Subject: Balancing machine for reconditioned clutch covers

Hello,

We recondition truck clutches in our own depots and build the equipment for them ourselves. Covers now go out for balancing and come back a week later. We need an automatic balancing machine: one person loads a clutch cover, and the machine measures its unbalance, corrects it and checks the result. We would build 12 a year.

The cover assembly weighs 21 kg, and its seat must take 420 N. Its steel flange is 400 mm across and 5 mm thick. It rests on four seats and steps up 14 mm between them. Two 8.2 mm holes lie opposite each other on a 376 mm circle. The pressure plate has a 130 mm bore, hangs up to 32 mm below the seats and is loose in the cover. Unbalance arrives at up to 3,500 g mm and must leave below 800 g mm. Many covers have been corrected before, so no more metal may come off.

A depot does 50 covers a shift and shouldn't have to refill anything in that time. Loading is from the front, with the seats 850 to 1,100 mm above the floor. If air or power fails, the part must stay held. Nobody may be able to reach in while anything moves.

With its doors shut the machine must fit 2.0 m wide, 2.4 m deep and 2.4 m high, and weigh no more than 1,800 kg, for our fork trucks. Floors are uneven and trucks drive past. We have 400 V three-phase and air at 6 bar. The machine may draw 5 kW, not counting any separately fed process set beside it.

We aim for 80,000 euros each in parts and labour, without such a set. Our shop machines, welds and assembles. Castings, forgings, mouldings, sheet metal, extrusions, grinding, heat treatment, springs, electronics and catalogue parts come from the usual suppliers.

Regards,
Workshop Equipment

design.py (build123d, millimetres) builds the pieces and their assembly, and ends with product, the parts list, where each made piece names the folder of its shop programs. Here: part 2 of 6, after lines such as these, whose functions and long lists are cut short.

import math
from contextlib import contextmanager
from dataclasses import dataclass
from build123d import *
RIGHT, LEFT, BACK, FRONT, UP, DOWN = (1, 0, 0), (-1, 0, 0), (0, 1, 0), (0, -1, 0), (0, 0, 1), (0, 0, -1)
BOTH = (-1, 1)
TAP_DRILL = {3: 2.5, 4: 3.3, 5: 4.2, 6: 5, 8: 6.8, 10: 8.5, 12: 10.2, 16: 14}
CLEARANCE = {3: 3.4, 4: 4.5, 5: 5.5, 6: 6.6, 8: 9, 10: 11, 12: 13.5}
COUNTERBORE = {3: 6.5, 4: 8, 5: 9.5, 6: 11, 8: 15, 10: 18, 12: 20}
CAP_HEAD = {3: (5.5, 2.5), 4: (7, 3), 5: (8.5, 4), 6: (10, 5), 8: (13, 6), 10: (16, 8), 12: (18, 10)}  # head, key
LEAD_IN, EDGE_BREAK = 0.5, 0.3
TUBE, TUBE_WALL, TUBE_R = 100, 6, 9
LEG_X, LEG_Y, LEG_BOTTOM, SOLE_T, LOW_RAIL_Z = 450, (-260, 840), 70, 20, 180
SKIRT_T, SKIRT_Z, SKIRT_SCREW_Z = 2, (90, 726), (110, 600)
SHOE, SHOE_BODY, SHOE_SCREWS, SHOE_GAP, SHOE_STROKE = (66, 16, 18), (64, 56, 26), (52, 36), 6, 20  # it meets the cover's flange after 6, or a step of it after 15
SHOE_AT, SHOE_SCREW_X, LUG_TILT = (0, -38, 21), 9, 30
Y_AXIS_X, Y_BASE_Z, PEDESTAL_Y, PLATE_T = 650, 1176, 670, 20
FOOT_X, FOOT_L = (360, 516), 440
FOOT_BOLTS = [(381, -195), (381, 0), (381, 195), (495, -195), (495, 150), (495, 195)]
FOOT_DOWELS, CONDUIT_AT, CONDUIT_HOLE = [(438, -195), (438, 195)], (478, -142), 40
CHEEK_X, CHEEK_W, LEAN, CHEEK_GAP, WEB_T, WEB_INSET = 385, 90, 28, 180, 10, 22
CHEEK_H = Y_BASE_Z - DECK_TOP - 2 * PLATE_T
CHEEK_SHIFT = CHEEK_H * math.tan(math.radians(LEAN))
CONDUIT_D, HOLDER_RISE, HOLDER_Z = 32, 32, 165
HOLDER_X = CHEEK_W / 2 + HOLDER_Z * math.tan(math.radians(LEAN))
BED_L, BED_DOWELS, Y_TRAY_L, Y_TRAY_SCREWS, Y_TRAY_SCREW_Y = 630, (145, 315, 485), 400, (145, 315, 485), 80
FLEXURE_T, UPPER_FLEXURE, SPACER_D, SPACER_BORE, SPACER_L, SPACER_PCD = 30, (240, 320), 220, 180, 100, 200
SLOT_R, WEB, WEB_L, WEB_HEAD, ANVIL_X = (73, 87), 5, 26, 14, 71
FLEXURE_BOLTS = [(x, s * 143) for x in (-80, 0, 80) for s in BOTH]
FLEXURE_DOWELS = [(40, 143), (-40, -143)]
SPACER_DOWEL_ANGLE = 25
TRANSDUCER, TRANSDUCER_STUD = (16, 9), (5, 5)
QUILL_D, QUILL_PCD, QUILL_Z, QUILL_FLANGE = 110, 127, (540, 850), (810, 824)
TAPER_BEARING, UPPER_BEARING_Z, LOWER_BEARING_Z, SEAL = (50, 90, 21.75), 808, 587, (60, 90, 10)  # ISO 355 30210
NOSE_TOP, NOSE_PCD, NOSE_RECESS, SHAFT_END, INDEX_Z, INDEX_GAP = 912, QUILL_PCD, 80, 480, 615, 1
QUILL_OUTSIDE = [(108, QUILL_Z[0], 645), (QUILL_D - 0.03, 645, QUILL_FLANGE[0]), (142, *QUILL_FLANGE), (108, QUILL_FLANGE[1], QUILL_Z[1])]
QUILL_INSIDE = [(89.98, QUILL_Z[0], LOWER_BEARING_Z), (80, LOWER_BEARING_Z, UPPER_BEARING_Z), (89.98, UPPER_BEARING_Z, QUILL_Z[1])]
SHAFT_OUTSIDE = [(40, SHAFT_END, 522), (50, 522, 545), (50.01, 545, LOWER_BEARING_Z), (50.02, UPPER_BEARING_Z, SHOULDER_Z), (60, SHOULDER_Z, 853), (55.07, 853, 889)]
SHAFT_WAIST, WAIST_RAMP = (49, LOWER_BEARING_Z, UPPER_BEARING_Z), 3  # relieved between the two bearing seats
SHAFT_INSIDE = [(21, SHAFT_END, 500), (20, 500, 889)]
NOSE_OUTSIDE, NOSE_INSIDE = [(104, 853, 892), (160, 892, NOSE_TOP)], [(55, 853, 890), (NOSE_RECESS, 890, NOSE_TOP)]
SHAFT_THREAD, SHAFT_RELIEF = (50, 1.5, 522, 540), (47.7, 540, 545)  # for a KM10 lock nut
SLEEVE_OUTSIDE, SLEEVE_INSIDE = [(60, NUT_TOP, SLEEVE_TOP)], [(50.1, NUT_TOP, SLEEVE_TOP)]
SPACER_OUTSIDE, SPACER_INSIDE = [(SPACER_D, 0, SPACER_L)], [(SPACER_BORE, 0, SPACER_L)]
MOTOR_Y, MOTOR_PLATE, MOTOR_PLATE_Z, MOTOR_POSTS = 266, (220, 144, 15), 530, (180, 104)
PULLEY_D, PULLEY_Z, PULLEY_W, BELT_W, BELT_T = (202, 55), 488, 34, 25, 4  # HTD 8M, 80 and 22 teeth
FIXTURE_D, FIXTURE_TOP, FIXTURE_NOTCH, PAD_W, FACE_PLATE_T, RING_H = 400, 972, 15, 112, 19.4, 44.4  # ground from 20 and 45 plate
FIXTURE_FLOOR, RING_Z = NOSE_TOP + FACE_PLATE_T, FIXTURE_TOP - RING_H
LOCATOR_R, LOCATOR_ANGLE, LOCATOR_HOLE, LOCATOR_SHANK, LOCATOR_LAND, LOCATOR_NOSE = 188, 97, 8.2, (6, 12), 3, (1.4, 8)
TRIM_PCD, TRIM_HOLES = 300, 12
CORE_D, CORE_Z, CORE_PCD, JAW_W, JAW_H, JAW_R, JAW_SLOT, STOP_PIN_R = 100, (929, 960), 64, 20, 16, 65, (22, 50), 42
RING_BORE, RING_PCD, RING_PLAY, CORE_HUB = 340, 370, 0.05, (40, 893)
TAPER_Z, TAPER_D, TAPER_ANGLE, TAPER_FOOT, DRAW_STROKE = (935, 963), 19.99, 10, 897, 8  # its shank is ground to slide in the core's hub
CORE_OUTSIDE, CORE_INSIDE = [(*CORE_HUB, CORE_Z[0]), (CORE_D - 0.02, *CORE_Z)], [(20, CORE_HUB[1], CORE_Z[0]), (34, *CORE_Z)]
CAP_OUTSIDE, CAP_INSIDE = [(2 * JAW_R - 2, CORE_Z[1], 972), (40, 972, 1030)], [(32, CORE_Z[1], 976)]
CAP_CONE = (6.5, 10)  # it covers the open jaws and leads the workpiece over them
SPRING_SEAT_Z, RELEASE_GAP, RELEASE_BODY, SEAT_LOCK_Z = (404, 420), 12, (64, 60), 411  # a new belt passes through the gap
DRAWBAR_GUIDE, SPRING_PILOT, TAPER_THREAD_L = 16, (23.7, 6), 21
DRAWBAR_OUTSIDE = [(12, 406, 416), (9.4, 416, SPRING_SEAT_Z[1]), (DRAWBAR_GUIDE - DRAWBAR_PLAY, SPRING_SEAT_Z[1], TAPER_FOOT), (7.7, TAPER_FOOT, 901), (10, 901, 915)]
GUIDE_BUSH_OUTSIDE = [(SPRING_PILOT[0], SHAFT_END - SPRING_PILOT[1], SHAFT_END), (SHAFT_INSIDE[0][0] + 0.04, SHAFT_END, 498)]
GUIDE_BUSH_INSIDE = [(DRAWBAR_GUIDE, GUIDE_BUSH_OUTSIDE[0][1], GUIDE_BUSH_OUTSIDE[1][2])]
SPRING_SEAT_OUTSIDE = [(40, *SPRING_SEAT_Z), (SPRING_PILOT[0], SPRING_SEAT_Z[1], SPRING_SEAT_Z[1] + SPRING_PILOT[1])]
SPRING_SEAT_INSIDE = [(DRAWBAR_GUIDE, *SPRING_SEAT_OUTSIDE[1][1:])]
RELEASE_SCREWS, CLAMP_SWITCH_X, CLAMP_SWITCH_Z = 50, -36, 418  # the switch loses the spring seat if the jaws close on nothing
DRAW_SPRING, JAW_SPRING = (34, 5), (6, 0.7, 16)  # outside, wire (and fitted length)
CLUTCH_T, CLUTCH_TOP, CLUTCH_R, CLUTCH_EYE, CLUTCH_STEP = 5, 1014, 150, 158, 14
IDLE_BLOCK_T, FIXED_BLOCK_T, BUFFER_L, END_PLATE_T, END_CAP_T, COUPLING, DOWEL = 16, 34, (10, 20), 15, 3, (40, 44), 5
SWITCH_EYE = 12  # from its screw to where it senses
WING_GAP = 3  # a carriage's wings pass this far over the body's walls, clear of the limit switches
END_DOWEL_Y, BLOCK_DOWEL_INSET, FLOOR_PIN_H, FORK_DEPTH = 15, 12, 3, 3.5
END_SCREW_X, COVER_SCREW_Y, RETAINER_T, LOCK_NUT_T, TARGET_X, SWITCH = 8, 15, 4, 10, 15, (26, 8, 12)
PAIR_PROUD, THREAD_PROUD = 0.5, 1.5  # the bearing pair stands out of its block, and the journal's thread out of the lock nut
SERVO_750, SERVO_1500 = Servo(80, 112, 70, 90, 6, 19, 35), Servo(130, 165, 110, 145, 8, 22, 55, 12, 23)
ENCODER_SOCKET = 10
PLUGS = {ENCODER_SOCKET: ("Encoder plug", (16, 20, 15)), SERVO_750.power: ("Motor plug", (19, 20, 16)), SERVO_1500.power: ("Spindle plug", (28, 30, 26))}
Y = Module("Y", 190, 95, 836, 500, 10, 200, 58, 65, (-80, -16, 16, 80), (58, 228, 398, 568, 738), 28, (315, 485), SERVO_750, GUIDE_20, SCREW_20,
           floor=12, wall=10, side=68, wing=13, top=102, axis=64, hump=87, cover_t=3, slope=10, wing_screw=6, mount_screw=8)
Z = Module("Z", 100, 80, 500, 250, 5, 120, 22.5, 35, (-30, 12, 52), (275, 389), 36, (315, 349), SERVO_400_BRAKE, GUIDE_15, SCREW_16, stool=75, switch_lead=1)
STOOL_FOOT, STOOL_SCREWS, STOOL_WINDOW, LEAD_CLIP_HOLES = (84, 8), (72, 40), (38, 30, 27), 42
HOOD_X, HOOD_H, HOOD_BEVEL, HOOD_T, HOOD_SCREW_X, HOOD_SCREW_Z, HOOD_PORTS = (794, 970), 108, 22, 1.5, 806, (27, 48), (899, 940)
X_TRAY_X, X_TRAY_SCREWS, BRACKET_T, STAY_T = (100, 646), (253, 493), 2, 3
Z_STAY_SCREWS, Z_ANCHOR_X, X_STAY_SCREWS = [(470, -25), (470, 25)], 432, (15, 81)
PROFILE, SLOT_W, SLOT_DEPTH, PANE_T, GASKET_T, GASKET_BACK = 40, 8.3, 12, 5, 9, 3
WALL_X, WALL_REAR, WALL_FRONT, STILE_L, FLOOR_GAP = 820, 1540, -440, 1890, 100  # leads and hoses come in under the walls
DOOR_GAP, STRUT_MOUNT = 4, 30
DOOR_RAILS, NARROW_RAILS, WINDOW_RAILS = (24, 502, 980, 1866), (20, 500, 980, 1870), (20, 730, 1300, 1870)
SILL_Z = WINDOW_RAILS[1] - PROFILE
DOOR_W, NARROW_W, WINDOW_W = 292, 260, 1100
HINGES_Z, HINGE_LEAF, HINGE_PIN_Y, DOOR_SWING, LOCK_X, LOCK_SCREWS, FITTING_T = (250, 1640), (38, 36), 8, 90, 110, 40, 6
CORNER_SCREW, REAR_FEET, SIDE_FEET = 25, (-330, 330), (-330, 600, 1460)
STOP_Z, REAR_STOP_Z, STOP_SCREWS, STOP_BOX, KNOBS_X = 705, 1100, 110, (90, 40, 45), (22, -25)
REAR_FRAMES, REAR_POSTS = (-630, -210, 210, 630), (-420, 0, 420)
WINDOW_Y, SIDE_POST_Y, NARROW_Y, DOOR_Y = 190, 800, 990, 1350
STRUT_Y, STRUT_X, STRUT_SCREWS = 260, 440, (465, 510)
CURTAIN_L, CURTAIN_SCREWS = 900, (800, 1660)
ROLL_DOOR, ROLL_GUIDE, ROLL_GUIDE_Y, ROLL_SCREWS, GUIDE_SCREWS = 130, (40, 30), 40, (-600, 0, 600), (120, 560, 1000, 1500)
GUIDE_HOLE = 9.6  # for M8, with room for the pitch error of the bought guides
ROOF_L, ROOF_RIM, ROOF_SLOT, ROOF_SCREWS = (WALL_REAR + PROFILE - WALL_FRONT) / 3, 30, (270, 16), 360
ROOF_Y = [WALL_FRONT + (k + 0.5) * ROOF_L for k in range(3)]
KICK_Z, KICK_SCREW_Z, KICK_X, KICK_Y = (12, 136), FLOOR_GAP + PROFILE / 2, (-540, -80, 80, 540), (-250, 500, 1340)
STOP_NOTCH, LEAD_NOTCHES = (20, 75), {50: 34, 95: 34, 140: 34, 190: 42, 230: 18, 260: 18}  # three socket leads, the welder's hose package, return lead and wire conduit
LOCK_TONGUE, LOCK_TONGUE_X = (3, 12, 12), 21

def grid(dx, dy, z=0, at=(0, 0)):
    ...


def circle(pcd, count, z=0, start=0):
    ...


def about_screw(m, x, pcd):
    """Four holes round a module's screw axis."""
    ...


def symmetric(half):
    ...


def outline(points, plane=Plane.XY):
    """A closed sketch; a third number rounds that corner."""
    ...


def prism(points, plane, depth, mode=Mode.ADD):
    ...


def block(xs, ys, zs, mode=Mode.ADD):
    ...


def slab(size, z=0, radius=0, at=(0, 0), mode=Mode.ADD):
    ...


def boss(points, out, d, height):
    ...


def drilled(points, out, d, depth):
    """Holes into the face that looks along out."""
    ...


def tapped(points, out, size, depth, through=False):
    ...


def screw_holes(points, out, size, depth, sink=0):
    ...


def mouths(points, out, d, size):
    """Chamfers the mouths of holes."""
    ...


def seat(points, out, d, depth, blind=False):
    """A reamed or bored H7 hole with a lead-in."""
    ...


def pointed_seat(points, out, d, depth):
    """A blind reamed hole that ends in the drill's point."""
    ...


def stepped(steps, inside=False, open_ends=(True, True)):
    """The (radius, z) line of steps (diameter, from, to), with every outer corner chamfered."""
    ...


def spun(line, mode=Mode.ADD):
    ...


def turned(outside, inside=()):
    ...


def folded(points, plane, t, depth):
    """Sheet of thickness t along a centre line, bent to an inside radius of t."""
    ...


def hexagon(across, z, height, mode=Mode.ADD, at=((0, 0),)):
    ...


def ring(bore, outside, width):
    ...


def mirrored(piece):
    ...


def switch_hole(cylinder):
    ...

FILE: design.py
def make_return_shoe():
    """Its face is hollowed to the rim of the cover's flange."""
    width, t, height = SHOE
    with BuildPart() as shoe:
        block((-width / 2, width / 2), (-t - 2, 0), (-height / 2, height / 2))
        drilled([(0, -t - FIXTURE_D / 2, height / 2)], UP, FIXTURE_D, height)
        tapped([(s * SHOE_SCREW_X, 0, 0) for s in BOTH], BACK, 4, 10)
        tapped([(width / 2, -t / 2, 0)], RIGHT, 6, 12)
    return shoe.part


def make_cable_lug():
    with BuildPart() as lug:
        block((-6, 6), (-6, 20), (0, 3))
        boss([(0, 16, 7)], BACK, 13, 16)
        screw_holes([(0, 0, 3)], UP, 6, 3)
    return lug.part


# ---------------------------------------------------------------- pedestals

def make_right_foot():
    with BuildPart() as foot:
        slab((FOOT_X[1] - FOOT_X[0], FOOT_L, PLATE_T), radius=6, at=(sum(FOOT_X) / 2, 0))
        screw_holes([(*p, PLATE_T) for p in FOOT_BOLTS], UP, 12, PLATE_T)
        seat([(*p, PLATE_T) for p in FOOT_DOWELS], UP, 10, PLATE_T)
        drilled([(*CONDUIT_AT, PLATE_T)], UP, CONDUIT_HOLE, PLATE_T)
    return foot.part


def make_left_foot():
    return mirrored(make_right_foot())


def make_cheek():
    with BuildPart() as cheek:
        prism([(0, 0), (CHEEK_W, 0), (CHEEK_W + CHEEK_SHIFT, CHEEK_H), (CHEEK_SHIFT, CHEEK_H)], Plane.XY.offset(-PLATE_T / 2), PLATE_T)
        tapped([(HOLDER_X, HOLDER_Z, PLATE_T / 2)], UP, 5, PLATE_T, through=True)
    return cheek.part


def make_web():
    half, mitre = CHEEK_H / math.cos(math.radians(LEAN)) / 2, WEB_T / 2 * math.tan(math.radians(LEAN))
    with BuildPart() as web:
        prism([(-WEB_T / 2, -half - mitre), (WEB_T / 2, mitre - half), (WEB_T / 2, half + mitre), (-WEB_T / 2, half - mitre)], Plane.XZ.offset(-CHEEK_GAP / 2), CHEEK_GAP)
        drilled([(WEB_T / 2, 0, half - 20)], RIGHT, 3.5, WEB_T)  # vent for welding
    return web.part


def make_bed():
    with BuildPart() as bed:
        slab((BED_L, Y.width, PLATE_T), -PLATE_T, 2, (BED_L / 2, 0))
        tapped([(x, s * Y.mount_y, 0) for x in Y.mount_x[:4] for s in BOTH], UP, Y.mount_screw, PLATE_T, through=True)
        seat([(x, 0, 0) for x in BED_DOWELS], UP, DOWEL, PLATE_T)
        tapped([(x, Y_TRAY_SCREW_Y, -PLATE_T) for x in Y_TRAY_SCREWS], DOWN, 5, 10)
    return bed.part


# ---------------------------------------------------------------- spindle, suspension and fixture

def spacer_dowels(z):
    return circle(SPACER_PCD, 2, z, SPACER_DOWEL_ANGLE)


def flexure_cuts(edge):
    """Two slots leave an inner ring on two webs; the preload screw comes in from the edge, opposite a flat."""
    middle = sum(SLOT_R) / 2
    with BuildSketch() as slots:
        Circle(SLOT_R[1])
        Circle(SLOT_R[0], mode=Mode.SUBTRACT)
        with Locations(*[(s * (ANVIL_X + 5), 0) for s in BOTH]):
            Rectangle(10, 40)
        Rectangle(WEB + WEB_HEAD, 2 * SLOT_R[1], mode=Mode.SUBTRACT)
        with GridLocations(WEB + WEB_HEAD, 2 * middle, 2, 2):
            SlotOverall(WEB_L, WEB_HEAD, rotation=90)
    extrude(slots.sketch, FLEXURE_T, mode=Mode.SUBTRACT)
    seat([(0, 0, FLEXURE_T)], UP, QUILL_D, FLEXURE_T)
    tapped([(edge, 0, FLEXURE_T / 2)], RIGHT, 12, edge - middle, through=True)
    tapped([(ANVIL_X, 0, FLEXURE_T / 2)], RIGHT, TRANSDUCER_STUD[0], 7)


def make_upper_flexure():
    with BuildPart() as plate:
        slab((*UPPER_FLEXURE, FLEXURE_T), radius=4)
        flexure_cuts(UPPER_FLEXURE[0] / 2)  # slots milled, not wire-cut
        screw_holes([(*p, FLEXURE_T) for p in FLEXURE_BOLTS], UP, 12, FLEXURE_T)
        screw_holes(circle(SPACER_PCD, 4, FLEXURE_T, 45), UP, 8, FLEXURE_T)
        seat(spacer_dowels(FLEXURE_T), UP, 8, FLEXURE_T)
        seat([(*p, FLEXURE_T) for p in FLEXURE_DOWELS], UP, 10, FLEXURE_T)
        tapped(circle(QUILL_PCD, 6, FLEXURE_T, 30), UP, 6, 14)
    return plate.part


def make_lower_flexure():
    with BuildPart() as plate:
        boss([(0, 0, 0)], UP, SPACER_D, FLEXURE_T)
        flexure_cuts(SPACER_D / 2)
        screw_holes([(-SPACER_D / 2, 0, FLEXURE_T / 2)], LEFT, 8, SPACER_D / 2 - SLOT_R[0])
        tapped([(-ANVIL_X, 0, FLEXURE_T / 2)], LEFT, 8, 20, through=True)  # its set screw takes up the tube's play
        screw_holes(circle(SPACER_PCD, 4, FLEXURE_T, 45), UP, 8, FLEXURE_T)
        seat(spacer_dowels(0), DOWN, 8, FLEXURE_T)
    return plate.part


def make_spacer():
    with BuildPart() as spacer:
        turned(SPACER_OUTSIDE, SPACER_INSIDE)
        tapped(circle(SPACER_PCD, 4, SPACER_L, 45), UP, 8, 18)
        tapped(circle(SPACER_PCD, 4, 0, 45), DOWN, 8, 18)
        pointed_seat(spacer_dowels(SPACER_L), UP, 8, 12)
        pointed_seat(spacer_dowels(0), DOWN, 8, 12)
    return spacer.part


def make_transducer():
    with BuildPart() as cell:
        boss([(0, 0, 0)], UP, *TRANSDUCER)
        boss([(0, 0, 0)], DOWN, *TRANSDUCER_STUD)
    return cell.part


def make_spindle_tube():
    with BuildPart() as tube:
        turned(QUILL_OUTSIDE, QUILL_INSIDE)
        screw_holes(circle(QUILL_PCD, 6, QUILL_FLANGE[1], 30), UP, 6, QUILL_FLANGE[1] - QUILL_FLANGE[0])
        tapped([(-QUILL_D / 2, 0, INDEX_Z)], LEFT, 12, 20, through=True)
    return tube.part


def waist_line():
    d, low, high = SHAFT_WAIST
    return [(SHAFT_OUTSIDE[2][0] / 2, low), (d / 2, low + WAIST_RAMP), (d / 2, high - WAIST_RAMP), (SHAFT_OUTSIDE[3][0] / 2, high)]


def make_spindle_shaft():
    line = stepped(SHAFT_OUTSIDE)
    lower_seat = line.index(waist_line()[0])
    line[lower_seat:lower_seat + 2] = waist_line()
    with BuildPart() as shaft:
        spun(line)
        spun(stepped(SHAFT_INSIDE, True), Mode.SUBTRACT)
        with Locations((0, 0, SHAFT_RELIEF[1])):
            add(ring(SHAFT_RELIEF[0], SHAFT_THREAD[0] + 1, SHAFT_RELIEF[2] - SHAFT_RELIEF[1]), mode=Mode.SUBTRACT)
        drilled([(-SHAFT_THREAD[0] / 2, 0, INDEX_Z)], LEFT, 11, SHAFT_THREAD[0] / 2)  # the once-a-turn mark
    return shaft.part


def make_spindle_nose():
    with BuildPart() as nose:
        turned(NOSE_OUTSIDE, NOSE_INSIDE)
        tapped(circle(NOSE_PCD, 6, NOSE_TOP, 30), UP, 10, 20, through=True)
        seat(circle(NOSE_PCD, 2, NOSE_TOP), UP, 8, 20)
    return nose.part


def make_index_switch():
    with BuildPart() as switch:
        boss([(0, 0, 0)], UP, 12, 50)
    return switch.part


def make_sleeve():
    with BuildPart() as sleeve:
        turned(SLEEVE_OUTSIDE, SLEEVE_INSIDE)
    return sleeve.part


def make_bearing_cup():
    with BuildPart() as cup:
        revolve(outline([(37, 0), (45, 0), (45, 17), (41.5, 17)], Plane.XZ), Axis.Z)
    return cup.part


def make_bearing_cone():
    width = TAPER_BEARING[2]
    with BuildPart() as cone:
        revolve(outline([(25, 1.7), (37.4, 1.7), (41.45, 17), (33, width), (25, width)], Plane.XZ), Axis.Z)
    return cone.part


def make_shaft_seal():
    with BuildPart() as seal:
        revolve(outline([(45, 0), (45, 10), (32, 10), (30, 3), (33, 2), (34, 7), (42, 7), (42, 0)], Plane.XZ), Axis.Z)
    return seal.part


def make_spindle_nut():
    with BuildPart() as nut:
        spun([(35, -11), (35, -2), (30.5, 0)])
        drilled([(0, 0, 0)], UP, 50, 11)
        with PolarLocations(35, 4):
            Box(5, 6, 30, mode=Mode.SUBTRACT)
    return nut.part


def pulley(d, bore):
    rim = (PULLEY_W - BELT_W) / 2 - 1
    with BuildPart() as part:
        spun([(d / 2 + 5, 0), (d / 2 + 5, rim), (d / 2, rim), (d / 2, PULLEY_W - rim), (d / 2 + 5, PULLEY_W - rim), (d / 2 + 5, PULLEY_W)])
        drilled([(0, 0, 0)], DOWN, bore, PULLEY_W)
        if d > 3 * bore:  # a web between hub and rim
            with Locations((0, 0, 0), (0, 0, PULLEY_W - 12)):
                add(ring(2 * bore, d - 24, 12), mode=Mode.SUBTRACT)
    return part.part


def make_spindle_pulley():
    return pulley(PULLEY_D[0], SHAFT_OUTSIDE[0][0])


def make_motor_pulley():
    return pulley(PULLEY_D[1], SERVO_1500.shaft)


def make_belt():
    tilt = math.asin((PULLEY_D[0] - PULLEY_D[1]) / 2 / MOTOR_Y)
    with BuildPart() as belt:
        with BuildSketch():
            for more, mode in ((BELT_T, Mode.ADD), (0, Mode.SUBTRACT)):
                wheels = [(PULLEY_D[0] / 2 + more, 0), (PULLEY_D[1] / 2 + more, MOTOR_Y)]
                a, b, c, d = symmetric([(r * math.cos(tilt), y + r * math.sin(tilt)) for r, y in wheels])
                with BuildLine():
                    Line(a, b)
                    ThreePointArc(b, (0, MOTOR_Y + wheels[1][0]), c)
                    Line(c, d)
                    ThreePointArc(d, (0, -wheels[0][0]), a)
                make_face(mode=mode)
        extrude(amount=BELT_W)
    return belt.part


def make_motor_plate():
    t = MOTOR_PLATE[2]
    with BuildPart() as plate:
        slab(MOTOR_PLATE, radius=8)
        seat([(0, 0, t)], UP, SERVO_1500.pilot, t)
        tapped(circle(SERVO_1500.circle, 4, t, 45), UP, SERVO_1500.screw, t, through=True)
        with BuildSketch():  # slots to tension the belt
            with GridLocations(*MOTOR_POSTS, 2, 2):
                SlotOverall(24, CLEARANCE[8], rotation=90)
        extrude(amount=t, mode=Mode.SUBTRACT)
    return plate.part


def locators(z):
    return circle(2 * LOCATOR_R, 2, z, LOCATOR_ANGLE)


def make_face_plate():
    t = FACE_PLATE_T
    with BuildPart() as plate:
        spun([(FIXTURE_D / 2, NOSE_TOP), (FIXTURE_D / 2, RING_Z), *stepped([(RING_BORE - RING_PLAY, RING_Z, FIXTURE_FLOOR)], open_ends=(False, True))])  # the spigot centres the ring
        seat([(0, 0, FIXTURE_FLOOR)], UP, CORE_D, FIXTURE_FLOOR - CORE_Z[0])
        drilled([(0, 0, CORE_Z[0])], UP, CORE_HUB[0] + 1, t)
        seat(circle(NOSE_PCD, 2, FIXTURE_FLOOR), UP, 8, t)
        screw_holes(circle(NOSE_PCD, 6, FIXTURE_FLOOR, 30), UP, 10, t)
        screw_holes(circle(RING_PCD, 4, FIXTURE_FLOOR), UP, 10, t)
        tapped(circle(CORE_PCD, 3, CORE_Z[0], 30), UP, 8, CORE_Z[0] - NOSE_TOP, through=True)
        tapped(circle(TRIM_PCD, TRIM_HOLES, FIXTURE_FLOOR), UP, 10, t, through=True)  # for the set screws that balance the empty fixture
    return plate.part


def make_fixture_ring():
    height = RING_H
    with BuildPart() as fixture:  # bolted to its plate, as the lathe can't swing both in one
        boss([(0, 0, RING_Z)], UP, FIXTURE_D, height)
        drilled([(0, 0, FIXTURE_TOP)], UP, RING_BORE, height)
        with BuildSketch(Plane.XY.offset(FIXTURE_TOP)):  # four pads are left under the cover's flange
            with GridLocations(PAD_W + FIXTURE_D / 2, PAD_W + FIXTURE_D / 2, 2, 2):
                Rectangle(FIXTURE_D / 2, FIXTURE_D / 2)
        extrude(amount=-FIXTURE_NOTCH, mode=Mode.SUBTRACT)
        tapped(circle(RING_PCD, 4, RING_Z), DOWN, 10, height, through=True)
        seat(locators(FIXTURE_TOP), UP, LOCATOR_SHANK[0], LOCATOR_SHANK[1] + 1, blind=True)
    return fixture.part


def make_locating_pin():
    """Its nose finds the cover's dowel hole from a degree off; its land leaves 0.02 of play."""
    (shank_d, length), land = LOCATOR_SHANK, (LOCATOR_HOLE - 0.02) / 2
    with BuildPart() as pin:
        spun([*stepped([(shank_d + 0.02, -length, 0)], open_ends=(True, False)), (land, 0), (land, LOCATOR_LAND), (LOCATOR_NOSE[0] / 2, LOCATOR_LAND + LOCATOR_NOSE[1])])
    return pin.part


def make_diamond_pin():
    """Relieved toward the round pin, it only clocks the cover."""
    with BuildPart() as pin:
        add(make_locating_pin())
        for s in BOTH:
            prism([(0.7 * s, 4.6), (3.4 * s, 0), (0.7 * s, -4.6), (6 * s, -4.6), (6 * s, 4.6)], Plane.XY, LOCATOR_LAND + LOCATOR_NOSE[1], Mode.SUBTRACT)
    return pin.part


JAW_ANGLES = (90, 210, 330)
JAW_Z = CORE_Z[1] - JAW_H


def make_core():
    with BuildPart() as core:
        turned(CORE_OUTSIDE, CORE_INSIDE)
        with BuildSketch(Plane.XY.offset(JAW_Z)):
            with PolarLocations(CORE_D / 3, 3, JAW_ANGLES[0]):
                Rectangle(CORE_D / 2, JAW_W)
        extrude(amount=JAW_H, mode=Mode.SUBTRACT)
        screw_holes(circle(CORE_PCD, 3, CORE_Z[1], 30), UP, 8, CORE_Z[1] - CORE_Z[0])
        seat(circle(2 * STOP_PIN_R, 3, JAW_Z, JAW_ANGLES[0]), UP, 8, 7, blind=True)
    return core.part


def cap_line():
    (d, _, top), line = CAP_OUTSIDE[0], stepped(CAP_OUTSIDE)
    return [*line[:2], (d / 2, top - CAP_CONE[1]), (d / 2 - CAP_CONE[0], top), *line[4:]]


def make_core_cap():
    with BuildPart() as cap:
        spun(cap_line())
        spun(stepped(CAP_INSIDE, True, (True, False)), Mode.SUBTRACT)
        screw_holes(circle(CORE_PCD, 3, CAP_OUTSIDE[0][2], 30), UP, 8, 12)
    return cap.part


def taper_r(z):
    return TAPER_D / 2 + (z - TAPER_Z[0]) * math.tan(math.radians(TAPER_ANGLE))


def taper_line():
    return [*stepped([(TAPER_D, TAPER_FOOT, TAPER_Z[0])], open_ends=(True, False)), (taper_r(TAPER_Z[1]), TAPER_Z[1])]


def make_taper():
    with BuildPart() as taper:
        spun(taper_line())
        tapped([(0, 0, TAPER_FOOT)], DOWN, 10, TAPER_THREAD_L)
    return taper.part


def make_clamp_jaw():
    height, width = JAW_H - 0.1, JAW_W - 0.1
    with BuildPart() as jaw:
        prism([(taper_r(JAW_Z), 0), (JAW_R + 1, 0), (JAW_R + 1, height), (taper_r(JAW_Z + height), height)], Plane.XZ.offset(-width / 2), width)
        with Locations((JAW_R / 2, 0, 0)):  # crowned, to touch the bore along one line
            Cylinder(JAW_R / 2, 3 * height, mode=Mode.INTERSECT)
        slab((JAW_SLOT[1] - JAW_SLOT[0], 11, height), radius=2.5, at=(sum(JAW_SLOT) / 2, 0), mode=Mode.SUBTRACT)
    return jaw.part


def make_jaw_spring():
    return ring(JAW_SPRING[0] - 2 * JAW_SPRING[1], JAW_SPRING[0], JAW_SPRING[2])


def make_drawbar():
    with BuildPart() as bar:
        turned(DRAWBAR_OUTSIDE)
    return bar.part


def make_guide_bush():
    """It guides the drawbar's lower end and centres the spring."""
    with BuildPart() as part:
        turned(GUIDE_BUSH_OUTSIDE, GUIDE_BUSH_INSIDE)
    return part.part


def make_draw_spring():
    return ring(DRAW_SPRING[0] - 2 * DRAW_SPRING[1], DRAW_SPRING[0], SHAFT_END - SPRING_SEAT_Z[1])


def make_spring_seat():
    with BuildPart() as part:
        turned(SPRING_SEAT_OUTSIDE, SPRING_SEAT_INSIDE)
        tapped([(0, 0, SPRING_SEAT_Z[1])], UP, 12, SPRING_SEAT_Z[1] - SPRING_SEAT_Z[0], through=True)
        tapped([(SPRING_SEAT_OUTSIDE[0][0] / 2, 0, SEAT_LOCK_Z)], RIGHT, 6, 16, through=True)
    return part.part


RELEASE_Z = LOW_RAIL_Z + 1.5 * TUBE


def make_release_cylinder():
    side, height = RELEASE_BODY
    with BuildPart() as body:
        slab((side, side, height), radius=6)
        drilled([(0, 0, 15)], DOWN, 50.1, 12 + RELEASE_GAP + DRAW_STROKE)
        drilled([(0, 0, height)], UP, 20.1, 30)
        switch_hole("release")
        screw_holes(grid(RELEASE_SCREWS, RELEASE_SCREWS, height), UP, 6, height)
    return body.part


def make_switch_bracket():
    t, eye, half = BRACKET_T, CLAMP_SWITCH_Z - RELEASE_Z - RELEASE_BODY[1], RELEASE_SCREWS / 2
    with BuildPart() as bracket:
        folded([(10 - half, t / 2), (CLAMP_SWITCH_X - t / 2, t / 2), (CLAMP_SWITCH_X - t / 2, eye + 14)], Plane.XZ.offset(-half - 10), t, 2 * half + 20)
        screw_holes([(-half, s * half, t) for s in BOTH], UP, 6, t)
        drilled([(CLAMP_SWITCH_X, 0, eye)], RIGHT, 12.5, t)
    return bracket.part


def make_release_piston():
    with BuildPart() as piston:
        turned([(50, 15, 27), (20, 27, SPRING_SEAT_Z[0] - RELEASE_GAP - RELEASE_Z)])
    return piston.part


CLUTCH_SPRINGS = [p for start in (24, 45, 66) for p in circle(2 * CLUTCH_R - 34, 4, 0, start)]


def make_clutch_cover():
    """The workpiece: a pressed cover with twelve spring pockets and four lever nuts."""
    flange = FIXTURE_TOP + CLUTCH_T
    with BuildPart() as cover:
        with BuildSketch(Plane.XY.offset(FIXTURE_TOP)) as plan:
            Circle(CLUTCH_R)
            with Locations(*CLUTCH_SPRINGS):
                Circle(27)
            fillet(plan.vertices(), 4)
        extrude(amount=CLUTCH_TOP - FIXTURE_TOP)
        fillet(cover.edges().group_by(Axis.Z)[-1], 11)
        with BuildPart() as rim:  # the flange steps up between its four seats
            boss([(0, 0, FIXTURE_TOP)], UP, FIXTURE_D + 20, CLUTCH_T)
            for turn in (45, 135):
                across = Plane.XZ.rotated((0, 0, turn)).offset(-FIXTURE_D)
                prism(symmetric([(76, flange), (62, flange + CLUTCH_STEP)]), across, 2 * FIXTURE_D)
            for turn in (45, 135):
                across = Plane.XZ.rotated((0, 0, turn)).offset(-FIXTURE_D)
                prism(symmetric([(74, FIXTURE_TOP), (60, FIXTURE_TOP + CLUTCH_STEP)]), across, 2 * FIXTURE_D, Mode.SUBTRACT)
            with Locations((0, 0, flange)):
                Cylinder(FIXTURE_D / 2, 100, mode=Mode.INTERSECT)
            with Locations((0, 0, flange)), PolarLocations(FIXTURE_D / 2 + 8, 4, 45):
                Box(40, 200, 100, mode=Mode.SUBTRACT)
        drilled([(0, 0, FIXTURE_TOP)], DOWN, 2 * CLUTCH_R - 16, CLUTCH_TOP - 10 - FIXTURE_TOP)
        spun([(CLUTCH_EYE / 2, flange), (CLUTCH_EYE / 2, CLUTCH_TOP - 5), (94, CLUTCH_TOP - 5), (102, CLUTCH_TOP)], Mode.SUBTRACT)
        drilled([p for start in (-14, 0, 14) for p in circle(2 * LOCATOR_R, 4, flange, start)], UP, 10, CLUTCH_T)
        drilled(locators(flange), UP, LOCATOR_HOLE, CLUTCH_T)
        drilled(circle(346, 4, flange + CLUTCH_STEP, 36), UP, 16, CLUTCH_T)
        drilled([p for start in (-25, 25) for p in circle(244, 4, CLUTCH_TOP, start)], UP, 14, 8)
        with BuildSketch(Plane.XY.offset(CLUTCH_TOP)):  # lock plates under the lever nuts
            with PolarLocations(119, 4):
                SlotOverall(70, 26, rotation=90)
        extrude(amount=2)
        hexagon(21, CLUTCH_TOP, 11, at=circle(238, 4))
        boss(circle(238, 4, CLUTCH_TOP), UP, 12, 16)
        hexagon(11, CLUTCH_TOP, 8, at=[p for start in (-11, 11) for p in circle(242, 4, 0, start)])
        boss(circle(256, 4, CLUTCH_TOP, 45), UP, 21, 2)
        hexagon(13, CLUTCH_TOP, 8, at=circle(256, 4, 0, 45))
    return cover.part


def make_pressure_plate():
    """The workpiece's inside: plate, springs and release levers."""
    top = CORE_Z[1] + 2
    with BuildPart() as plate:
        turned([(326, JAW_Z - 4, top)], [(2 * JAW_R, JAW_Z - 4, top)])
        springs = [p for start in (24, 45, 66) for p in circle(236, 4, 0, start)]
        boss([(x, y, top) for x, y, _ in springs], UP, 28, CLUTCH_TOP - 10 - top)
        boss([(x, y, top + 3 + 10 * k) for x, y, _ in springs for k in range(4)], UP, 36, 6)
        for turn in range(0, 360, 90):
            prism([(44, 987), (44, 993), (126, 1001), (126, top), (108, top), (104, 985)], Plane.XZ.rotated((0, 0, turn)).offset(-7), 14)
        with Locations((0, 0, top + 6)), PolarLocations(164, 4, 36):  # driving lugs
            Box(8, 24, 30)
    return plate.part


# ---------------------------------------------------------------- enclosure

def profile_outline():
    h, lip, floor = PROFILE / 2, PROFILE / 2 - 4, PROFILE / 2 - SLOT_DEPTH
    face = symmetric([(h - 1.5, h), (SLOT_W / 2, h), (SLOT_W / 2, lip), (10, lip), (10, floor + 5), (5, floor)])
    return [(x * c - y * s, x * s + y * c) for c, s in ((1, 0), (0, 1), (-1, 0), (0, -1)) for x, y in face]

def profile(x0, x1, tapped_ends=()):
    with BuildSketch(Plane.YZ.offset(x0)) as section:
        add(outline(profile_outline()))
        Circle(TAP_DRILL[8] / 2, mode=Mode.SUBTRACT)
    bar = extrude(section.sketch, x1 - x0, dir=RIGHT)
    chamfer(bar.edges().filter_by(Axis.X, reverse=True), EDGE_BREAK)  # the sawn ends are deburred by hand where no program does it
    for out in tapped_ends:
        tapped([(x0 if out == LEFT else x1, 0, 0)], out, 8, 22, through=True)


def cross_holes(xs):
    screw_holes([(x, 0, PROFILE / 2) for x in xs], UP, 8, PROFILE, SLOT_DEPTH)


def slot_threads(xs, out):
    """M8 through the core, in the floor of the slot that looks along out. The core's bore crosses it, and leaves 9 mm of full thread."""
    tapped([(x, out[1] * PROFILE / 2, out[2] * PROFILE / 2) for x in xs], out, 8, PROFILE, through=True)


def either_side(middles, span):
    return [x + s * span / 2 for x in middles for s in BOTH]


def lock_screws(doors):
    """Each door is hinged at its outer edge and locked near its inner one."""
    return either_side([x - math.copysign(LOCK_X, x) for x in doors], LOCK_SCREWS)


def frame_rail(length, screw_x=0, out=UP):
    with BuildPart() as rail:
        profile(-length / 2, length / 2, (LEFT, RIGHT))
        slot_threads([screw_x], out)
    return rail.part


def make_door_rail():
    return frame_rail(DOOR_W, -LOCK_X, BACK)


def make_narrow_rail():
    return frame_rail(NARROW_W)


def make_window_rail():
    return frame_rail(WINDOW_W)


def make_sill():
    with BuildPart() as sill:
        profile(-WINDOW_W / 2, WINDOW_W / 2, (LEFT, RIGHT))
        cross_holes([STRUT_Y - WINDOW_Y])
    return sill.part


def make_door_stile():
    with BuildPart() as stile:
        profile(DOOR_GAP, STILE_L - DOOR_GAP)
        cross_holes(DOOR_RAILS)
        slot_threads(either_side(HINGES_Z, HINGE_LEAF[1]), BACK)
    return stile.part


def make_narrow_stile():
    with BuildPart() as stile:
        profile(0, STILE_L)
        cross_holes(NARROW_RAILS)
    return stile.part


def make_window_stile():
    with BuildPart() as stile:
        profile(0, STILE_L)
        cross_holes((*WINDOW_RAILS, SILL_Z))
        slot_threads([*CURTAIN_SCREWS, *either_side([STOP_Z], STOP_SCREWS)], UP)
        drilled([(z, PROFILE / 2, 0) for z in GUIDE_SCREWS], BACK, GUIDE_HOLE, PROFILE)
    return stile.part


def make_wall_post():
    with BuildPart() as part:
        profile(0, STILE_L, (LEFT, RIGHT))
        slot_threads([z + HINGE_LEAF[1] / 2 for z in HINGES_Z], UP)
        slot_threads([z - HINGE_LEAF[1] / 2 for z in HINGES_Z] + either_side([REAR_STOP_Z], STOP_SCREWS), BACK)
    return part.part


def make_rear_beam():
    with BuildPart() as beam:
        profile(-WALL_X, WALL_X)
        cross_holes(REAR_POSTS)
        slot_threads(REAR_FEET, UP)
        slot_threads(lock_screws(REAR_FRAMES) + [s * (WALL_X - CORNER_SCREW) for s in BOTH], BACK)
    return beam.part


def make_front_beam():
    with BuildPart() as beam:
        profile(-WALL_X, WALL_X, (LEFT, RIGHT))
        cross_holes(ROLL_SCREWS)
        slot_threads(KICK_X, BACK)
    return beam.part


CORNERS_Y = (WALL_FRONT + PROFILE / 2, WALL_REAR + PROFILE / 2)
SIDE_BEAM_SCREWS = (WINDOW_Y, SIDE_POST_Y, NARROW_Y, CORNERS_Y[1])


def side_beam(side):
    corner, out = [(CORNERS_Y[0], -side * PROFILE / 2, 0)], (0, -side, 0)
    with BuildPart() as beam:
        profile(WALL_FRONT, WALL_REAR + PROFILE)
        cross_holes(SIDE_BEAM_SCREWS)
        mouths([(x, 0, PROFILE / 2) for x in SIDE_BEAM_SCREWS], UP, COUNTERBORE[8], EDGE_BREAK)
        slot_threads([*SIDE_FEET, *either_side(ROOF_Y, ROOF_SCREWS)], UP)
        slot_threads([*lock_screws([DOOR_Y]), WALL_REAR - CORNER_SCREW, *KICK_Y], BACK)
        screw_holes(corner, out, 8, PROFILE, SLOT_DEPTH)
        mouths(corner, out, COUNTERBORE[8], EDGE_BREAK)
    return beam.part


def make_left_beam():
    """The top of the left wall and, turned over, the bottom of the right one."""
    return side_beam(-1)


def make_right_beam():
    return side_beam(1)


def make_strut():
    with BuildPart() as strut:
        profile(STRUT_X, WALL_X, (RIGHT,))
        cross_holes(STRUT_SCREWS)
    return strut.part


OPENINGS = {"Low door": (DOOR_W, *DOOR_RAILS[:2]), "High door": (DOOR_W, *DOOR_RAILS[2:]), "Low narrow": (NARROW_W, *NARROW_RAILS[:2]),
            "High narrow": (NARROW_W, *NARROW_RAILS[2:]), "Low window": (WINDOW_W, WINDOW_RAILS[0], SILL_Z), "High window": (WINDOW_W, *WINDOW_RAILS[2:])}


def glazing(opening, inset, t, mode=Mode.ADD):
    """A slab that stays inset from the floors of the slots round an opening."""
    width, low, high = OPENINGS[opening]
    height, more = high - low - PROFILE, 2 * (SLOT_DEPTH - inset)
    slab((width + more, height + more, t), -t / 2, at=(0, height / 2 + SLOT_DEPTH), mode=mode)


def pane(opening):
    with BuildPart() as part:
        glazing(opening, GASKET_BACK, PANE_T)
    return part.part


def gasket(opening):
    with BuildPart() as part:
        glazing(opening, 0, GASKET_T)
        glazing(opening, GASKET_BACK, PANE_T, Mode.SUBTRACT)
        glazing(opening, SLOT_DEPTH + 2, GASKET_T, Mode.SUBTRACT)
    return part.part


def make_low_door_pane():
    return pane("Low door")


def make_high_door_pane():
    return pane("High door")


def make_low_narrow_pane():
    return pane("Low narrow")


def make_high_narrow_pane():
    return pane("High narrow")


def make_low_window_pane():
    return pane("Low window")


def make_high_window_pane():
    return pane("High window")


def guide_screws(side):
    return [(side * WALL_X, ROLL_GUIDE_Y, z - STILE_L) for z in GUIDE_SCREWS]


def make_roll_door():
    """Housing and side guides."""
    length = STILE_L + PROFILE
    with BuildPart() as door:
        block((-WALL_X + 1, WALL_X - 1), (-PROFILE / 2, ROLL_DOOR - PROFILE / 2), (-ROLL_DOOR, 0))
        for s in BOTH:
            middle = (s * (WALL_X - ROLL_GUIDE[0] / 2), ROLL_GUIDE_Y)
            slab((*ROLL_GUIDE, length), -length, 2, middle)
            slab((ROLL_GUIDE[0], 8, length - ROLL_DOOR), -length, at=(middle[0] - 19 * s, middle[1]), mode=Mode.SUBTRACT)
            drilled(guide_screws(s), (s, 0, 0), 8, 17)
        drilled([(x, 0, 0) for x in ROLL_SCREWS], UP, 8, 20)
    return door.part


def hinge_screw(side):
    """In the post's leaf (-1) or the door's (1)."""
    return side * (PROFILE + DOOR_GAP) / 2, FITTING_T, -side * HINGE_LEAF[1] / 2


def hinge_leaf(side):
    block((0, side * HINGE_LEAF[0]), (0, FITTING_T), (0, -side * HINGE_LEAF[1]))
    boss([(0, HINGE_PIN_Y, 0)], (0, 0, -side), 15, HINGE_LEAF[1])
    screw_holes([hinge_screw(side)], BACK, 8, FITTING_T)
    x, _, z = hinge_screw(side)
    for tab in either_side([z], 24):  # they sit in the profile's slot
        block((x - 4, x + 4), (-2, 0), (tab - 4, tab + 4))


def make_post_leaf():
    with BuildPart() as leaf:
        hinge_leaf(-1)
        boss([(0, HINGE_PIN_Y, 0)], DOWN, 8, HINGE_LEAF[1] + 1)
        boss([(0, HINGE_PIN_Y, -HINGE_LEAF[1] - 0.1)], DOWN, 12, 2)
        prism([(-13, FITTING_T), (0, FITTING_T), (HINGE_PIN_Y, 14), (HINGE_PIN_Y, 25), (0, 25)], Plane.XY, HINGE_LEAF[1])  # the open door's stile meets this lug
    return leaf.part


def make_door_leaf():
    with BuildPart() as leaf:
        hinge_leaf(1)
        drilled([(0, HINGE_PIN_Y, 0)], UP, 8.1, HINGE_LEAF[1])
    return leaf.part


def make_door_knob():
    with BuildPart() as knob:
        spun([(4, -26), (4, 0), (9, 0), (9, 18), (20, 24), (20, 36, 6)])
    return knob.part


def make_guard_lock():
    """It hangs from the top beam, and is the door's stop too. Its spring bolts the door's tongue; current or the lever inside frees it."""
    rail = -PROFILE - DOOR_GAP
    with BuildPart() as lock:
        prism(symmetric([(36, rail - 17, 16), (36, 18, 3)]), Plane.XY, 25)
        block((-40, 40), (2 * rail, -PROFILE / 2), (0, FITTING_T), Mode.SUBTRACT)
        drilled([(0, rail, FITTING_T)], DOWN, 18, 6)
        for s in BOTH:  # the tongue comes in on an arc, on either side
            slab((12, 14, 14), FITTING_T, at=(s * LOCK_TONGUE_X, rail), mode=Mode.SUBTRACT)
        block((-8, 8), (rail - 146, rail - 15), (17, 23))  # the lever, long enough to reach from the floor
        screw_holes(grid(LOCK_SCREWS, 0, 25), UP, 8, 25, 25 - FITTING_T)
    return lock.part


def make_lock_plate():
    with BuildPart() as plate:
        slab((56, 28, FITTING_T), radius=6)
        slab(LOCK_TONGUE, FITTING_T, at=(LOCK_TONGUE_X, 0))
        drilled([(LOCK_TONGUE_X + LOCK_TONGUE[0] / 2, 0, FITTING_T + 7)], RIGHT, 6, LOCK_TONGUE[0])  # for the lock's bolt
        screw_holes([(0, 0, FITTING_T)], UP, 8, FITTING_T)
    return plate.part


CORNER_SCREWS = [((CORNER_SCREW, FITTING_T, 0), BACK), ((FITTING_T, CORNER_SCREW, 0), RIGHT)]


def make_corner_bracket():
    with BuildPart() as bracket:
        prism([(0, 0), (PROFILE, 0), (PROFILE, FITTING_T), (FITTING_T, PROFILE), (0, PROFILE)], Plane.XY.offset(-18), 36)
        block((FITTING_T, PROFILE), (FITTING_T, PROFILE), (-14, 14), Mode.SUBTRACT)
        for at, out in CORNER_SCREWS:
            screw_holes([at], out, 8, FITTING_T)
    return bracket.part


def make_wall_foot():
    with BuildPart() as foot:
        spun([(40, 0), (40, 6), (14, 8), (10, 20), (4, 20), (4, FLOOR_GAP + 28)])
        hexagon(13, 20, 8)
        drilled(grid(56, 0), DOWN, 9, 10)  # for floor anchors
    return foot.part


def make_strut_mount():
    """It keeps knocks on the walls out of the measuring deck."""
    with BuildPart() as mount:
        spun([(4, -16), (4, 0), (15, 0), (15, STRUT_MOUNT)])
        drilled([(0, 0, STRUT_MOUNT)], UP, 8, 10)
    return mount.part


def make_roof_panel():
    """Weld fume leaves through its slots; its rims keep it from sagging."""
    t, half, reach = SKIRT_T, (ROOF_L - 1) / 2, WALL_X + PROFILE
    with BuildPart() as panel:
        folded([(t / 2 - half, ROOF_RIM), (t / 2 - half, t / 2), (half - t / 2, t / 2), (half - t / 2, ROOF_RIM)], Plane.YZ.offset(-reach), t, 2 * reach)
        with BuildSketch():
            with GridLocations(40, 300, 41, 2):
                SlotOverall(*ROOF_SLOT, rotation=90)
        extrude(amount=t, mode=Mode.SUBTRACT)
        screw_holes(grid(2 * WALL_X + PROFILE, ROOF_SCREWS, t), UP, 8, t)
    return panel.part


def kick_plate(xs, screws, notches=()):
    """It closes the gap under a wall. Upright slots let it follow the floor, and its notches fit over the leads."""
    block(xs, KICK_Z, (0, SKIRT_T))
    for x in screws:
        slab((CLEARANCE[8], 21, SKIRT_T), radius=4, at=(x, KICK_SCREW_Z), mode=Mode.SUBTRACT)
    for x, width, top in notches:
        slab((width, 2 * top, SKIRT_T), radius=6, at=(x, 0), mode=Mode.SUBTRACT)


def make_side_kick_plate():
    with BuildPart() as plate:
        kick_plate((WALL_FRONT, WALL_REAR + PROFILE), KICK_Y, [(-417, *STOP_NOTCH)])
    return plate.part


def make_front_kick_plate():
    with BuildPart() as plate:
        kick_plate((-WALL_X - PROFILE, WALL_X + PROFILE), KICK_X)
    return plate.part


def make_rear_kick_plate():
    with BuildPart() as plate:
        kick_plate((-WALL_X - PROFILE, WALL_X + PROFILE), KICK_X, [(0, *STOP_NOTCH), *[(x, d, d + 2) for x, d in LEAD_NOTCHES.items()]])
    return plate.part


def make_light_curtain():
    middle = sum(CURTAIN_SCREWS) / 2
    with BuildPart() as bar:
        slab((CURTAIN_L, 30, 28), radius=4, at=(middle, 0))
        screw_holes([(z, 0, 28) for z in CURTAIN_SCREWS], UP, 8, 28)
    return bar.part


# ---------------------------------------------------------------- linear modules

def rail_holes(m):
    count = int((m.rail_l - 20) // m.guide.pitch) + 1
    return [(k - (count - 1) / 2) * m.guide.pitch for k in range(count)]


def hold_down(m, x, t, z):
    """Two screws in the idle block, four in the block that takes the thrust."""
    return [(x + u, s * (m.inner - 18 - (m.slope - 4)), z) for u in sorted({END_SCREW_X, t - END_SCREW_X}) for s in BOTH]


def block_feet(m, z):
    return hold_down(m, 0, IDLE_BLOCK_T, z) + hold_down(m, m.fixed_x, FIXED_BLOCK_T, z)


def block_dowels(m, x, t, z):
    y = hold_down(m, x, t, z)[1][1] - BLOCK_DOWEL_INSET
    return [(x + t / 2, s * y, z) for s in BOTH]


def floor_dowels(m, z):
    return block_dowels(m, 0, IDLE_BLOCK_T, z) + block_dowels(m, m.fixed_x, FIXED_BLOCK_T, z)


def rail_pins(m, z):
    """The master rail is pushed against them; the carriage then sets the second rail."""
    holes = rail_holes(m)
    return [(m.rail_x + x, m.gauge - (m.guide.rail_w + DOWEL) / 2, z) for x in (holes[0], 0, holes[-1])]


def end_dowels(m, x):
    return [(x, s * END_DOWEL_Y, m.floor / 2) for s in BOTH]


def cover_screws(x, z):
    return [(x + END_SCREW_X, s * COVER_SCREW_Y, z) for s in BOTH]


def end_plate_screws(m, x):
    return [(x, s * y, z) for s in BOTH for y, z in ((m.inner - 8, m.floor / 2), (m.half - m.wall / 2, m.side - 10))]


def cap_screws(m, x):
    return [(x, s * COVER_SCREW_Y, m.floor + 14) for s in BOTH]


def block_screws(m, z):
    return [(i * m.block_x, j * m.gauge + k * m.guide.holes / 2, z) for i in BOTH for j in BOTH for k in BOTH]


def wing_holes(m, xs, z):
    return [(x, s * (m.half - m.wing / 2), z) for x in xs for s in BOTH]


def buffers_at(m, x):
    return [(x, s * (m.inner - 9), m.belly + 11) for s in BOTH]


def switch_holes(m, side):
    return [(x + TARGET_X + SWITCH_EYE, side * m.half, m.side - 4) for x in (m.near + m.switch_lead, m.far - m.switch_lead)]


def body_section(m):
    grooves = [p for z in (m.side * 0.3, m.side * 0.58) for p in ((m.half, round(z) - 1.5), (m.half - 2, round(z) - 1.5), (m.half - 2, round(z) + 1.5), (m.half, round(z) + 1.5))]
    return symmetric([(m.half, 0), *grooves, (m.half, m.side - 1), (m.half - 1, m.side), (m.inner, m.side), (m.inner, m.floor)])


def cover_section(m):
    flat, line = m.cover - m.slope, round(m.cover * 0.6)
    return symmetric([(line, m.height), (line + 0.6, m.height - 0.6), (line + 1.2, m.height), (flat, m.height), (m.cover, m.height - m.slope),
                      (m.cover, m.roof - m.slope), (m.cover - 1, m.roof - m.slope), (flat - 1, m.roof)])


def module_body(m):
    with BuildPart() as body:
        prism(body_section(m), Plane.YZ, m.length)
        tapped([(m.rail_x + x, s * m.gauge, m.floor) for x in rail_holes(m) for s in BOTH], UP, m.guide.screw, m.floor, through=True)
        tapped(block_feet(m, m.floor), UP, 6, m.floor, through=True)
        screw_holes([(x, s * m.mount_y, m.floor) for x in m.mount_x for s in BOTH], UP, m.mount_screw, m.floor)
        seat([(x, 0, m.floor) for x in m.dowel_x] + floor_dowels(m, m.floor) + rail_pins(m, m.floor), UP, DOWEL, m.floor)
        pointed_seat(end_dowels(m, m.length), RIGHT, DOWEL, 8)
        tapped(end_plate_screws(m, m.length), RIGHT, m.guide.screw, 13)
        for s in BOTH:
            tapped(switch_holes(m, s), (0, s, 0), 3, m.wall, through=True)
            if m is Y:
                tapped([(HOOD_SCREW_X, s * m.half, z) for z in HOOD_SCREW_Z], (0, s, 0), 4, m.wall, through=True)
        if m is Z:
            tapped([(*p, m.floor) for p in Z_STAY_SCREWS], UP, 5, m.floor, through=True)
    return body.part


def module_cover(m):
    with BuildPart() as cover:
        prism(cover_section(m), Plane.YZ.offset(0.5), m.length - 1)
        screw_holes(cover_screws(0, m.height) + cover_screws(m.fixed_x, m.height), UP, 4, m.cover_t)
    return cover.part


def carriage(m):
    """It rides under the cover; two wings come up beside it and carry the next stage."""
    end, arm = m.carriage / 2, m.side + 12
    section = [(m.inner - 1, m.belly), (m.inner - 1, m.side + WING_GAP), (m.half, m.side + WING_GAP), (m.half, m.top), (m.half - m.wing, m.top), (m.half - m.wing, arm), (25, arm), (25, m.hump)]
    with BuildPart() as part:
        prism(symmetric(section), Plane.YZ.offset(-end), m.carriage)
        drilled([(end, 0, m.axis)], RIGHT, m.drive.d + 2, m.carriage)
        seat([(end, 0, m.axis)], RIGHT, m.drive.nut, m.drive.nut_l + 2)
        tapped(about_screw(m, end, m.drive.circle), RIGHT, m.drive.screw, 12)
        screw_holes(block_screws(m, m.hump), UP, m.guide.screw, m.hump - m.belly, m.hump - m.belly - m.guide.grip)
        tapped(wing_holes(m, m.wing_screws, m.top), UP, m.wing_screw, 13)
        seat(wing_holes(m, [0], m.top), UP, DOWEL, 8, blind=True)
        for s in BOTH:
            tapped([(TARGET_X, s * m.half, m.side + 7)], (0, s, 0), 4, 10)
    return part.part


def end_block(m, t, buffer_x, buffer_way):
    flat = m.cover - m.slope - 2
    prism(symmetric([(m.inner - 0.2, m.floor), (m.inner - 0.2, m.side), (flat, m.roof)]), Plane.YZ, t)
    screw_holes(hold_down(m, 0, t, m.roof), UP, 6, m.roof - m.floor, m.roof - m.floor - 51)
    tapped(cover_screws(0, m.roof), UP, 4, 7.5)
    with BuildSketch(Plane.XY.offset(m.floor)) as forks:  # it slides along the floor until both forks bottom on their dowels
        with Locations(*[(buffer_x, y) for _, y, _ in block_dowels(m, 0, t, 0)]):
            SlotCenterToCenter(t, DOWEL + 0.02)
    extrude(forks.sketch, FORK_DEPTH, mode=Mode.SUBTRACT)
    tapped(buffers_at(m, buffer_x), buffer_way, 4, 10)


def idle_block(m):
    with BuildPart() as part:
        end_block(m, IDLE_BLOCK_T, IDLE_BLOCK_T, RIGHT)
        seat([(IDLE_BLOCK_T, 0, m.axis)], RIGHT, m.drive.floating[1], IDLE_BLOCK_T)
        tapped(cap_screws(m, 0), LEFT, 3, 8)
    return part.part


def bearing_block(m):
    _, outside, width = m.drive.fixed
    with BuildPart() as part:
        end_block(m, FIXED_BLOCK_T, 0, LEFT)
        drilled([(0, 0, m.axis)], LEFT, outside - 4, FIXED_BLOCK_T)
        seat([(FIXED_BLOCK_T, 0, m.axis)], RIGHT, outside, width - PAIR_PROUD)
        tapped(about_screw(m, FIXED_BLOCK_T, m.drive.retainer), RIGHT, 4, 8.5)
    return part.part


def end_plate(m):
    top = m.axis + m.servo.frame / 2
    bevel = HOOD_BEVEL if m is Y else 4
    with BuildPart() as plate:
        prism(symmetric([(m.half, 0), (m.half, top - bevel), (m.half - bevel, top)]), Plane.YZ, END_PLATE_T)
        seat([(END_PLATE_T, 0, m.axis)], RIGHT, m.servo.pilot, END_PLATE_T)
        screw_holes(end_plate_screws(m, END_PLATE_T), RIGHT, m.guide.screw, END_PLATE_T)
        seat(end_dowels(m, 0), LEFT, DOWEL, 9, blind=True)
        if m.stool:
            tapped([(END_PLATE_T, u, m.axis + v) for u, v, _ in grid(*STOOL_SCREWS)], RIGHT, 5, END_PLATE_T, through=True)
            tapped(grid(0, LEAD_CLIP_HOLES, top, (END_PLATE_T / 2, 0)), UP, 4, 7)  # for lead clips
        else:
            tapped(about_screw(m, END_PLATE_T, m.servo.circle), RIGHT, m.servo.screw, END_PLATE_T, through=True)
    return plate.part


def end_cap(m):
    shape = [(m.half, 0), (m.half, m.side), (m.cover + 2, m.side, 1.5), (m.cover + 2, m.height - m.slope), (m.cover - m.slope, m.height + 1)]
    with BuildPart() as cap:
        prism(symmetric(shape), Plane.YZ.offset(-END_CAP_T), END_CAP_T)
        screw_holes(cap_screws(m, 0), RIGHT, 3, END_CAP_T)
    return cap.part


def retainer(drive):
    """It stays clear of the block and clamps the pair's outer rings together, which preloads them."""
    with BuildPart() as plate:
        slab((drive.retainer + 2, drive.retainer + 2, RETAINER_T), radius=5)
        drilled([(0, 0, 0)], DOWN, drive.fixed[1] - 3, RETAINER_T)
        screw_holes(circle(drive.retainer, 4, RETAINER_T, 45), UP, 4, RETAINER_T)
    return plate.part


def rail_section(g, play=0):
    w, h = g.rail_w / 2 + play, g.rail_h
    return symmetric([(w, 0), (w, h - 8), (w - 2, h - 6), (w - 2, h - 4), (w, h - 2), (w, h + play)])


def rail(m):
    g = m.guide
    with BuildPart() as part:
        prism(rail_section(g), Plane.YZ.offset(-m.rail_l / 2), m.rail_l)
        screw_holes([(x, 0, g.rail_h) for x in rail_holes(m)], UP, g.screw, g.rail_h, g.sink)
    return part.part


def guide_block(g):
    with BuildPart() as part:
        slab((g.block_l - 16, g.block_w, g.height - 5), z=5)
        slab((g.block_l, g.block_w - 1, g.height - 6), z=5)  # ball returns and wipers
        prism(rail_section(g, 0.04), Plane.YZ.offset(-g.block_l / 2), g.block_l, Mode.SUBTRACT)
        drilled(grid(0, g.holes, g.height), UP, g.screw, g.screw + 3)
    return part.part


def ball_screw(m):
    d = m.drive
    clip, shoulder = 4, m.bearing_end - d.fixed[2]
    steps = [(d.floating[0], 1, clip - d.clip[2] - 0.05), (d.clip[0], clip - d.clip[2] - 0.05, clip), (d.floating[0], clip, clip + d.floating[2]),
             (d.d - 2, clip + d.floating[2], 20), (d.d, 20, shoulder), (d.fixed[0], shoulder, m.thread_end), (d.end, m.thread_end, m.coupling_x - 2)]
    with BuildPart() as screw:
        spun([(size / 2, z) for size, *ends in steps for z in ends])
        chamfer(screw.edges().group_by(Axis.Z)[-1] + screw.edges().group_by(Axis.Z)[0], LEAD_IN)
    return screw.part


def ball_nut(d):
    with BuildPart() as nut:
        turned([(d.nut - 0.03, -d.nut_l, 0), (d.flange, 0, d.flange_t)])
        Box(d.flange, d.flats, 4 * d.nut_l, mode=Mode.INTERSECT)
        drilled([(0, 0, d.flange_t)], UP, d.d + 0.1, d.nut_l + d.flange_t)
        screw_holes(circle(d.circle, 4, d.flange_t, 45), UP, d.screw, d.flange_t)
    return nut.part


def lock_nut(d):
    bore = d.fixed[0]
    with BuildPart() as nut:
        boss([(0, 0, 0)], UP, bore + 5, 4)
        slab((bore + 7, bore + 7, LOCK_NUT_T - 4), z=4, radius=4)
        drilled([(0, 0, 0)], DOWN, bore, LOCK_NUT_T)
    return nut.part


def race(size, inner):
    bore, outside, width = size
    split = bore + 0.32 * (outside - bore)
    return ring(bore, split, width) if inner else ring(split + 0.1, outside, width)


def e_clip(d):
    groove, outside, t = d.clip
    with BuildPart() as clip:
        add(ring(groove, outside, t))
        block((0, outside), (-0.425 * groove, 0.425 * groove), (0, t), Mode.SUBTRACT)
    return clip.part


def coupling(m):
    d, half = COUPLING[0], COUPLING[1] / 2
    with BuildPart() as part:
        turned([(d, -half, -7), (d - 6, -7, -4), (d, -4, 4), (d - 6, 4, 7), (d, 7, half)], [(m.drive.end, -half, 0), (m.servo.shaft, 0, half)])
        drilled([(14, d / 2, s * 14) for s in BOTH], BACK, 7, 14)  # clamp screws
    return part.part


def motor_sockets(s):
    """Power and brake, then encoder."""
    return (40 - s.length, s.power), (13 - s.length, ENCODER_SOCKET)


def servo(s):
    half, relief = s.frame / 2, s.circle / 2 * math.sqrt(0.5) - CAP_HEAD[s.screw][0] / 2 - 1
    flat = round(0.64 * relief)
    waist = symmetric([(relief, -half), (relief, -relief, 4), (half, -relief), (half, relief), (relief, relief, 4), (relief, half)])
    with BuildPart() as motor:
        slab((s.frame, s.frame, s.flange), -s.flange, 4)
        prism(waist, Plane.XY.offset(24 - s.length), s.length - 24 - s.flange)
        prism(symmetric([(flat, 2 - half), (half - 2, -flat), (half - 2, flat), (flat, half - 2)]), Plane.XY.offset(-s.length), 24)  # encoder cap
        chamfer(motor.edges().group_by(Axis.Z)[0], 2)
        turned([(s.pilot - 0.03, -1, 3)])
        for z, d in motor_sockets(s):
            boss([(half - 3, 0, z)], RIGHT, d, 11)
        screw_holes(circle(s.circle, 4, 0, 45), UP, s.screw, s.flange)
        drilled([(0, 0, 3)], UP, s.shaft + 0.1, s.length - 10)
        drilled([(0, 0, -16)], UP, half + 1, s.length - 50)
    return motor.part


def rotor(s):
    with BuildPart() as part:
        turned([(s.shaft, 14 - s.length, 34.1 - s.length), (s.frame / 2, 34.1 - s.length, -16.1), (s.shaft, -16.1, s.shaft_l)])
    return part.part


def plug(socket):
    """An angled, keyed plug on the motor's flank; the lead leaves along +y."""
    size = PLUGS[socket][1]
    with BuildPart() as part:
        slab(size, radius=3)
        boss([(0, size[1] / 2, size[2] / 2)], BACK, size[2] - 4, 10)
        drilled([(0, 0, 0)], DOWN, socket, 8)
    return part.part


def buffer(length):
    with BuildPart() as part:
        spun([(2, -8), (2, 0), (8, 0), (8, length, 1.5)])
    return part.part


def make_limit_switch():
    length, thick, height = SWITCH
    with BuildPart() as switch:
        block((8 - length, 8), (-height / 2, height / 2), (0, thick))
        screw_holes([(0, 0, thick)], UP, 3, thick, 3)
    return switch.part


def make_motor_stool():
    s = Z.servo
    with BuildPart() as stool:
        slab((STOOL_FOOT[0], s.frame, STOOL_FOOT[1]), radius=3)
        slab((s.frame, s.frame, Z.stool), radius=4)
        boss([(0, 0, 0)], DOWN, s.pilot - 0.04, 3)
        drilled([(0, 0, Z.stool)], UP, COUPLING[0] + 4, Z.stool + 3)
        seat([(0, 0, Z.stool)], UP, s.pilot, 4)
        with BuildSketch(Plane.XZ):  # the window to the coupling's screws
            with Locations((0, STOOL_WINDOW[2])):
                RectangleRounded(*STOOL_WINDOW[:2], 4.5)
        extrude(amount=-s.frame, mode=Mode.SUBTRACT)
        screw_holes(grid(*STOOL_SCREWS, STOOL_FOOT[1]), UP, 5, STOOL_FOOT[1])
        tapped(circle(s.circle, 4, Z.stool, 45), UP, s.screw, 14)
    return stool.part


def hood_line(more):
    x, z, cut = Y.half + more, HOOD_H + more, HOOD_BEVEL + more * 0.586
    return symmetric([(x, 0), (x, z - cut), (x - cut, z)])
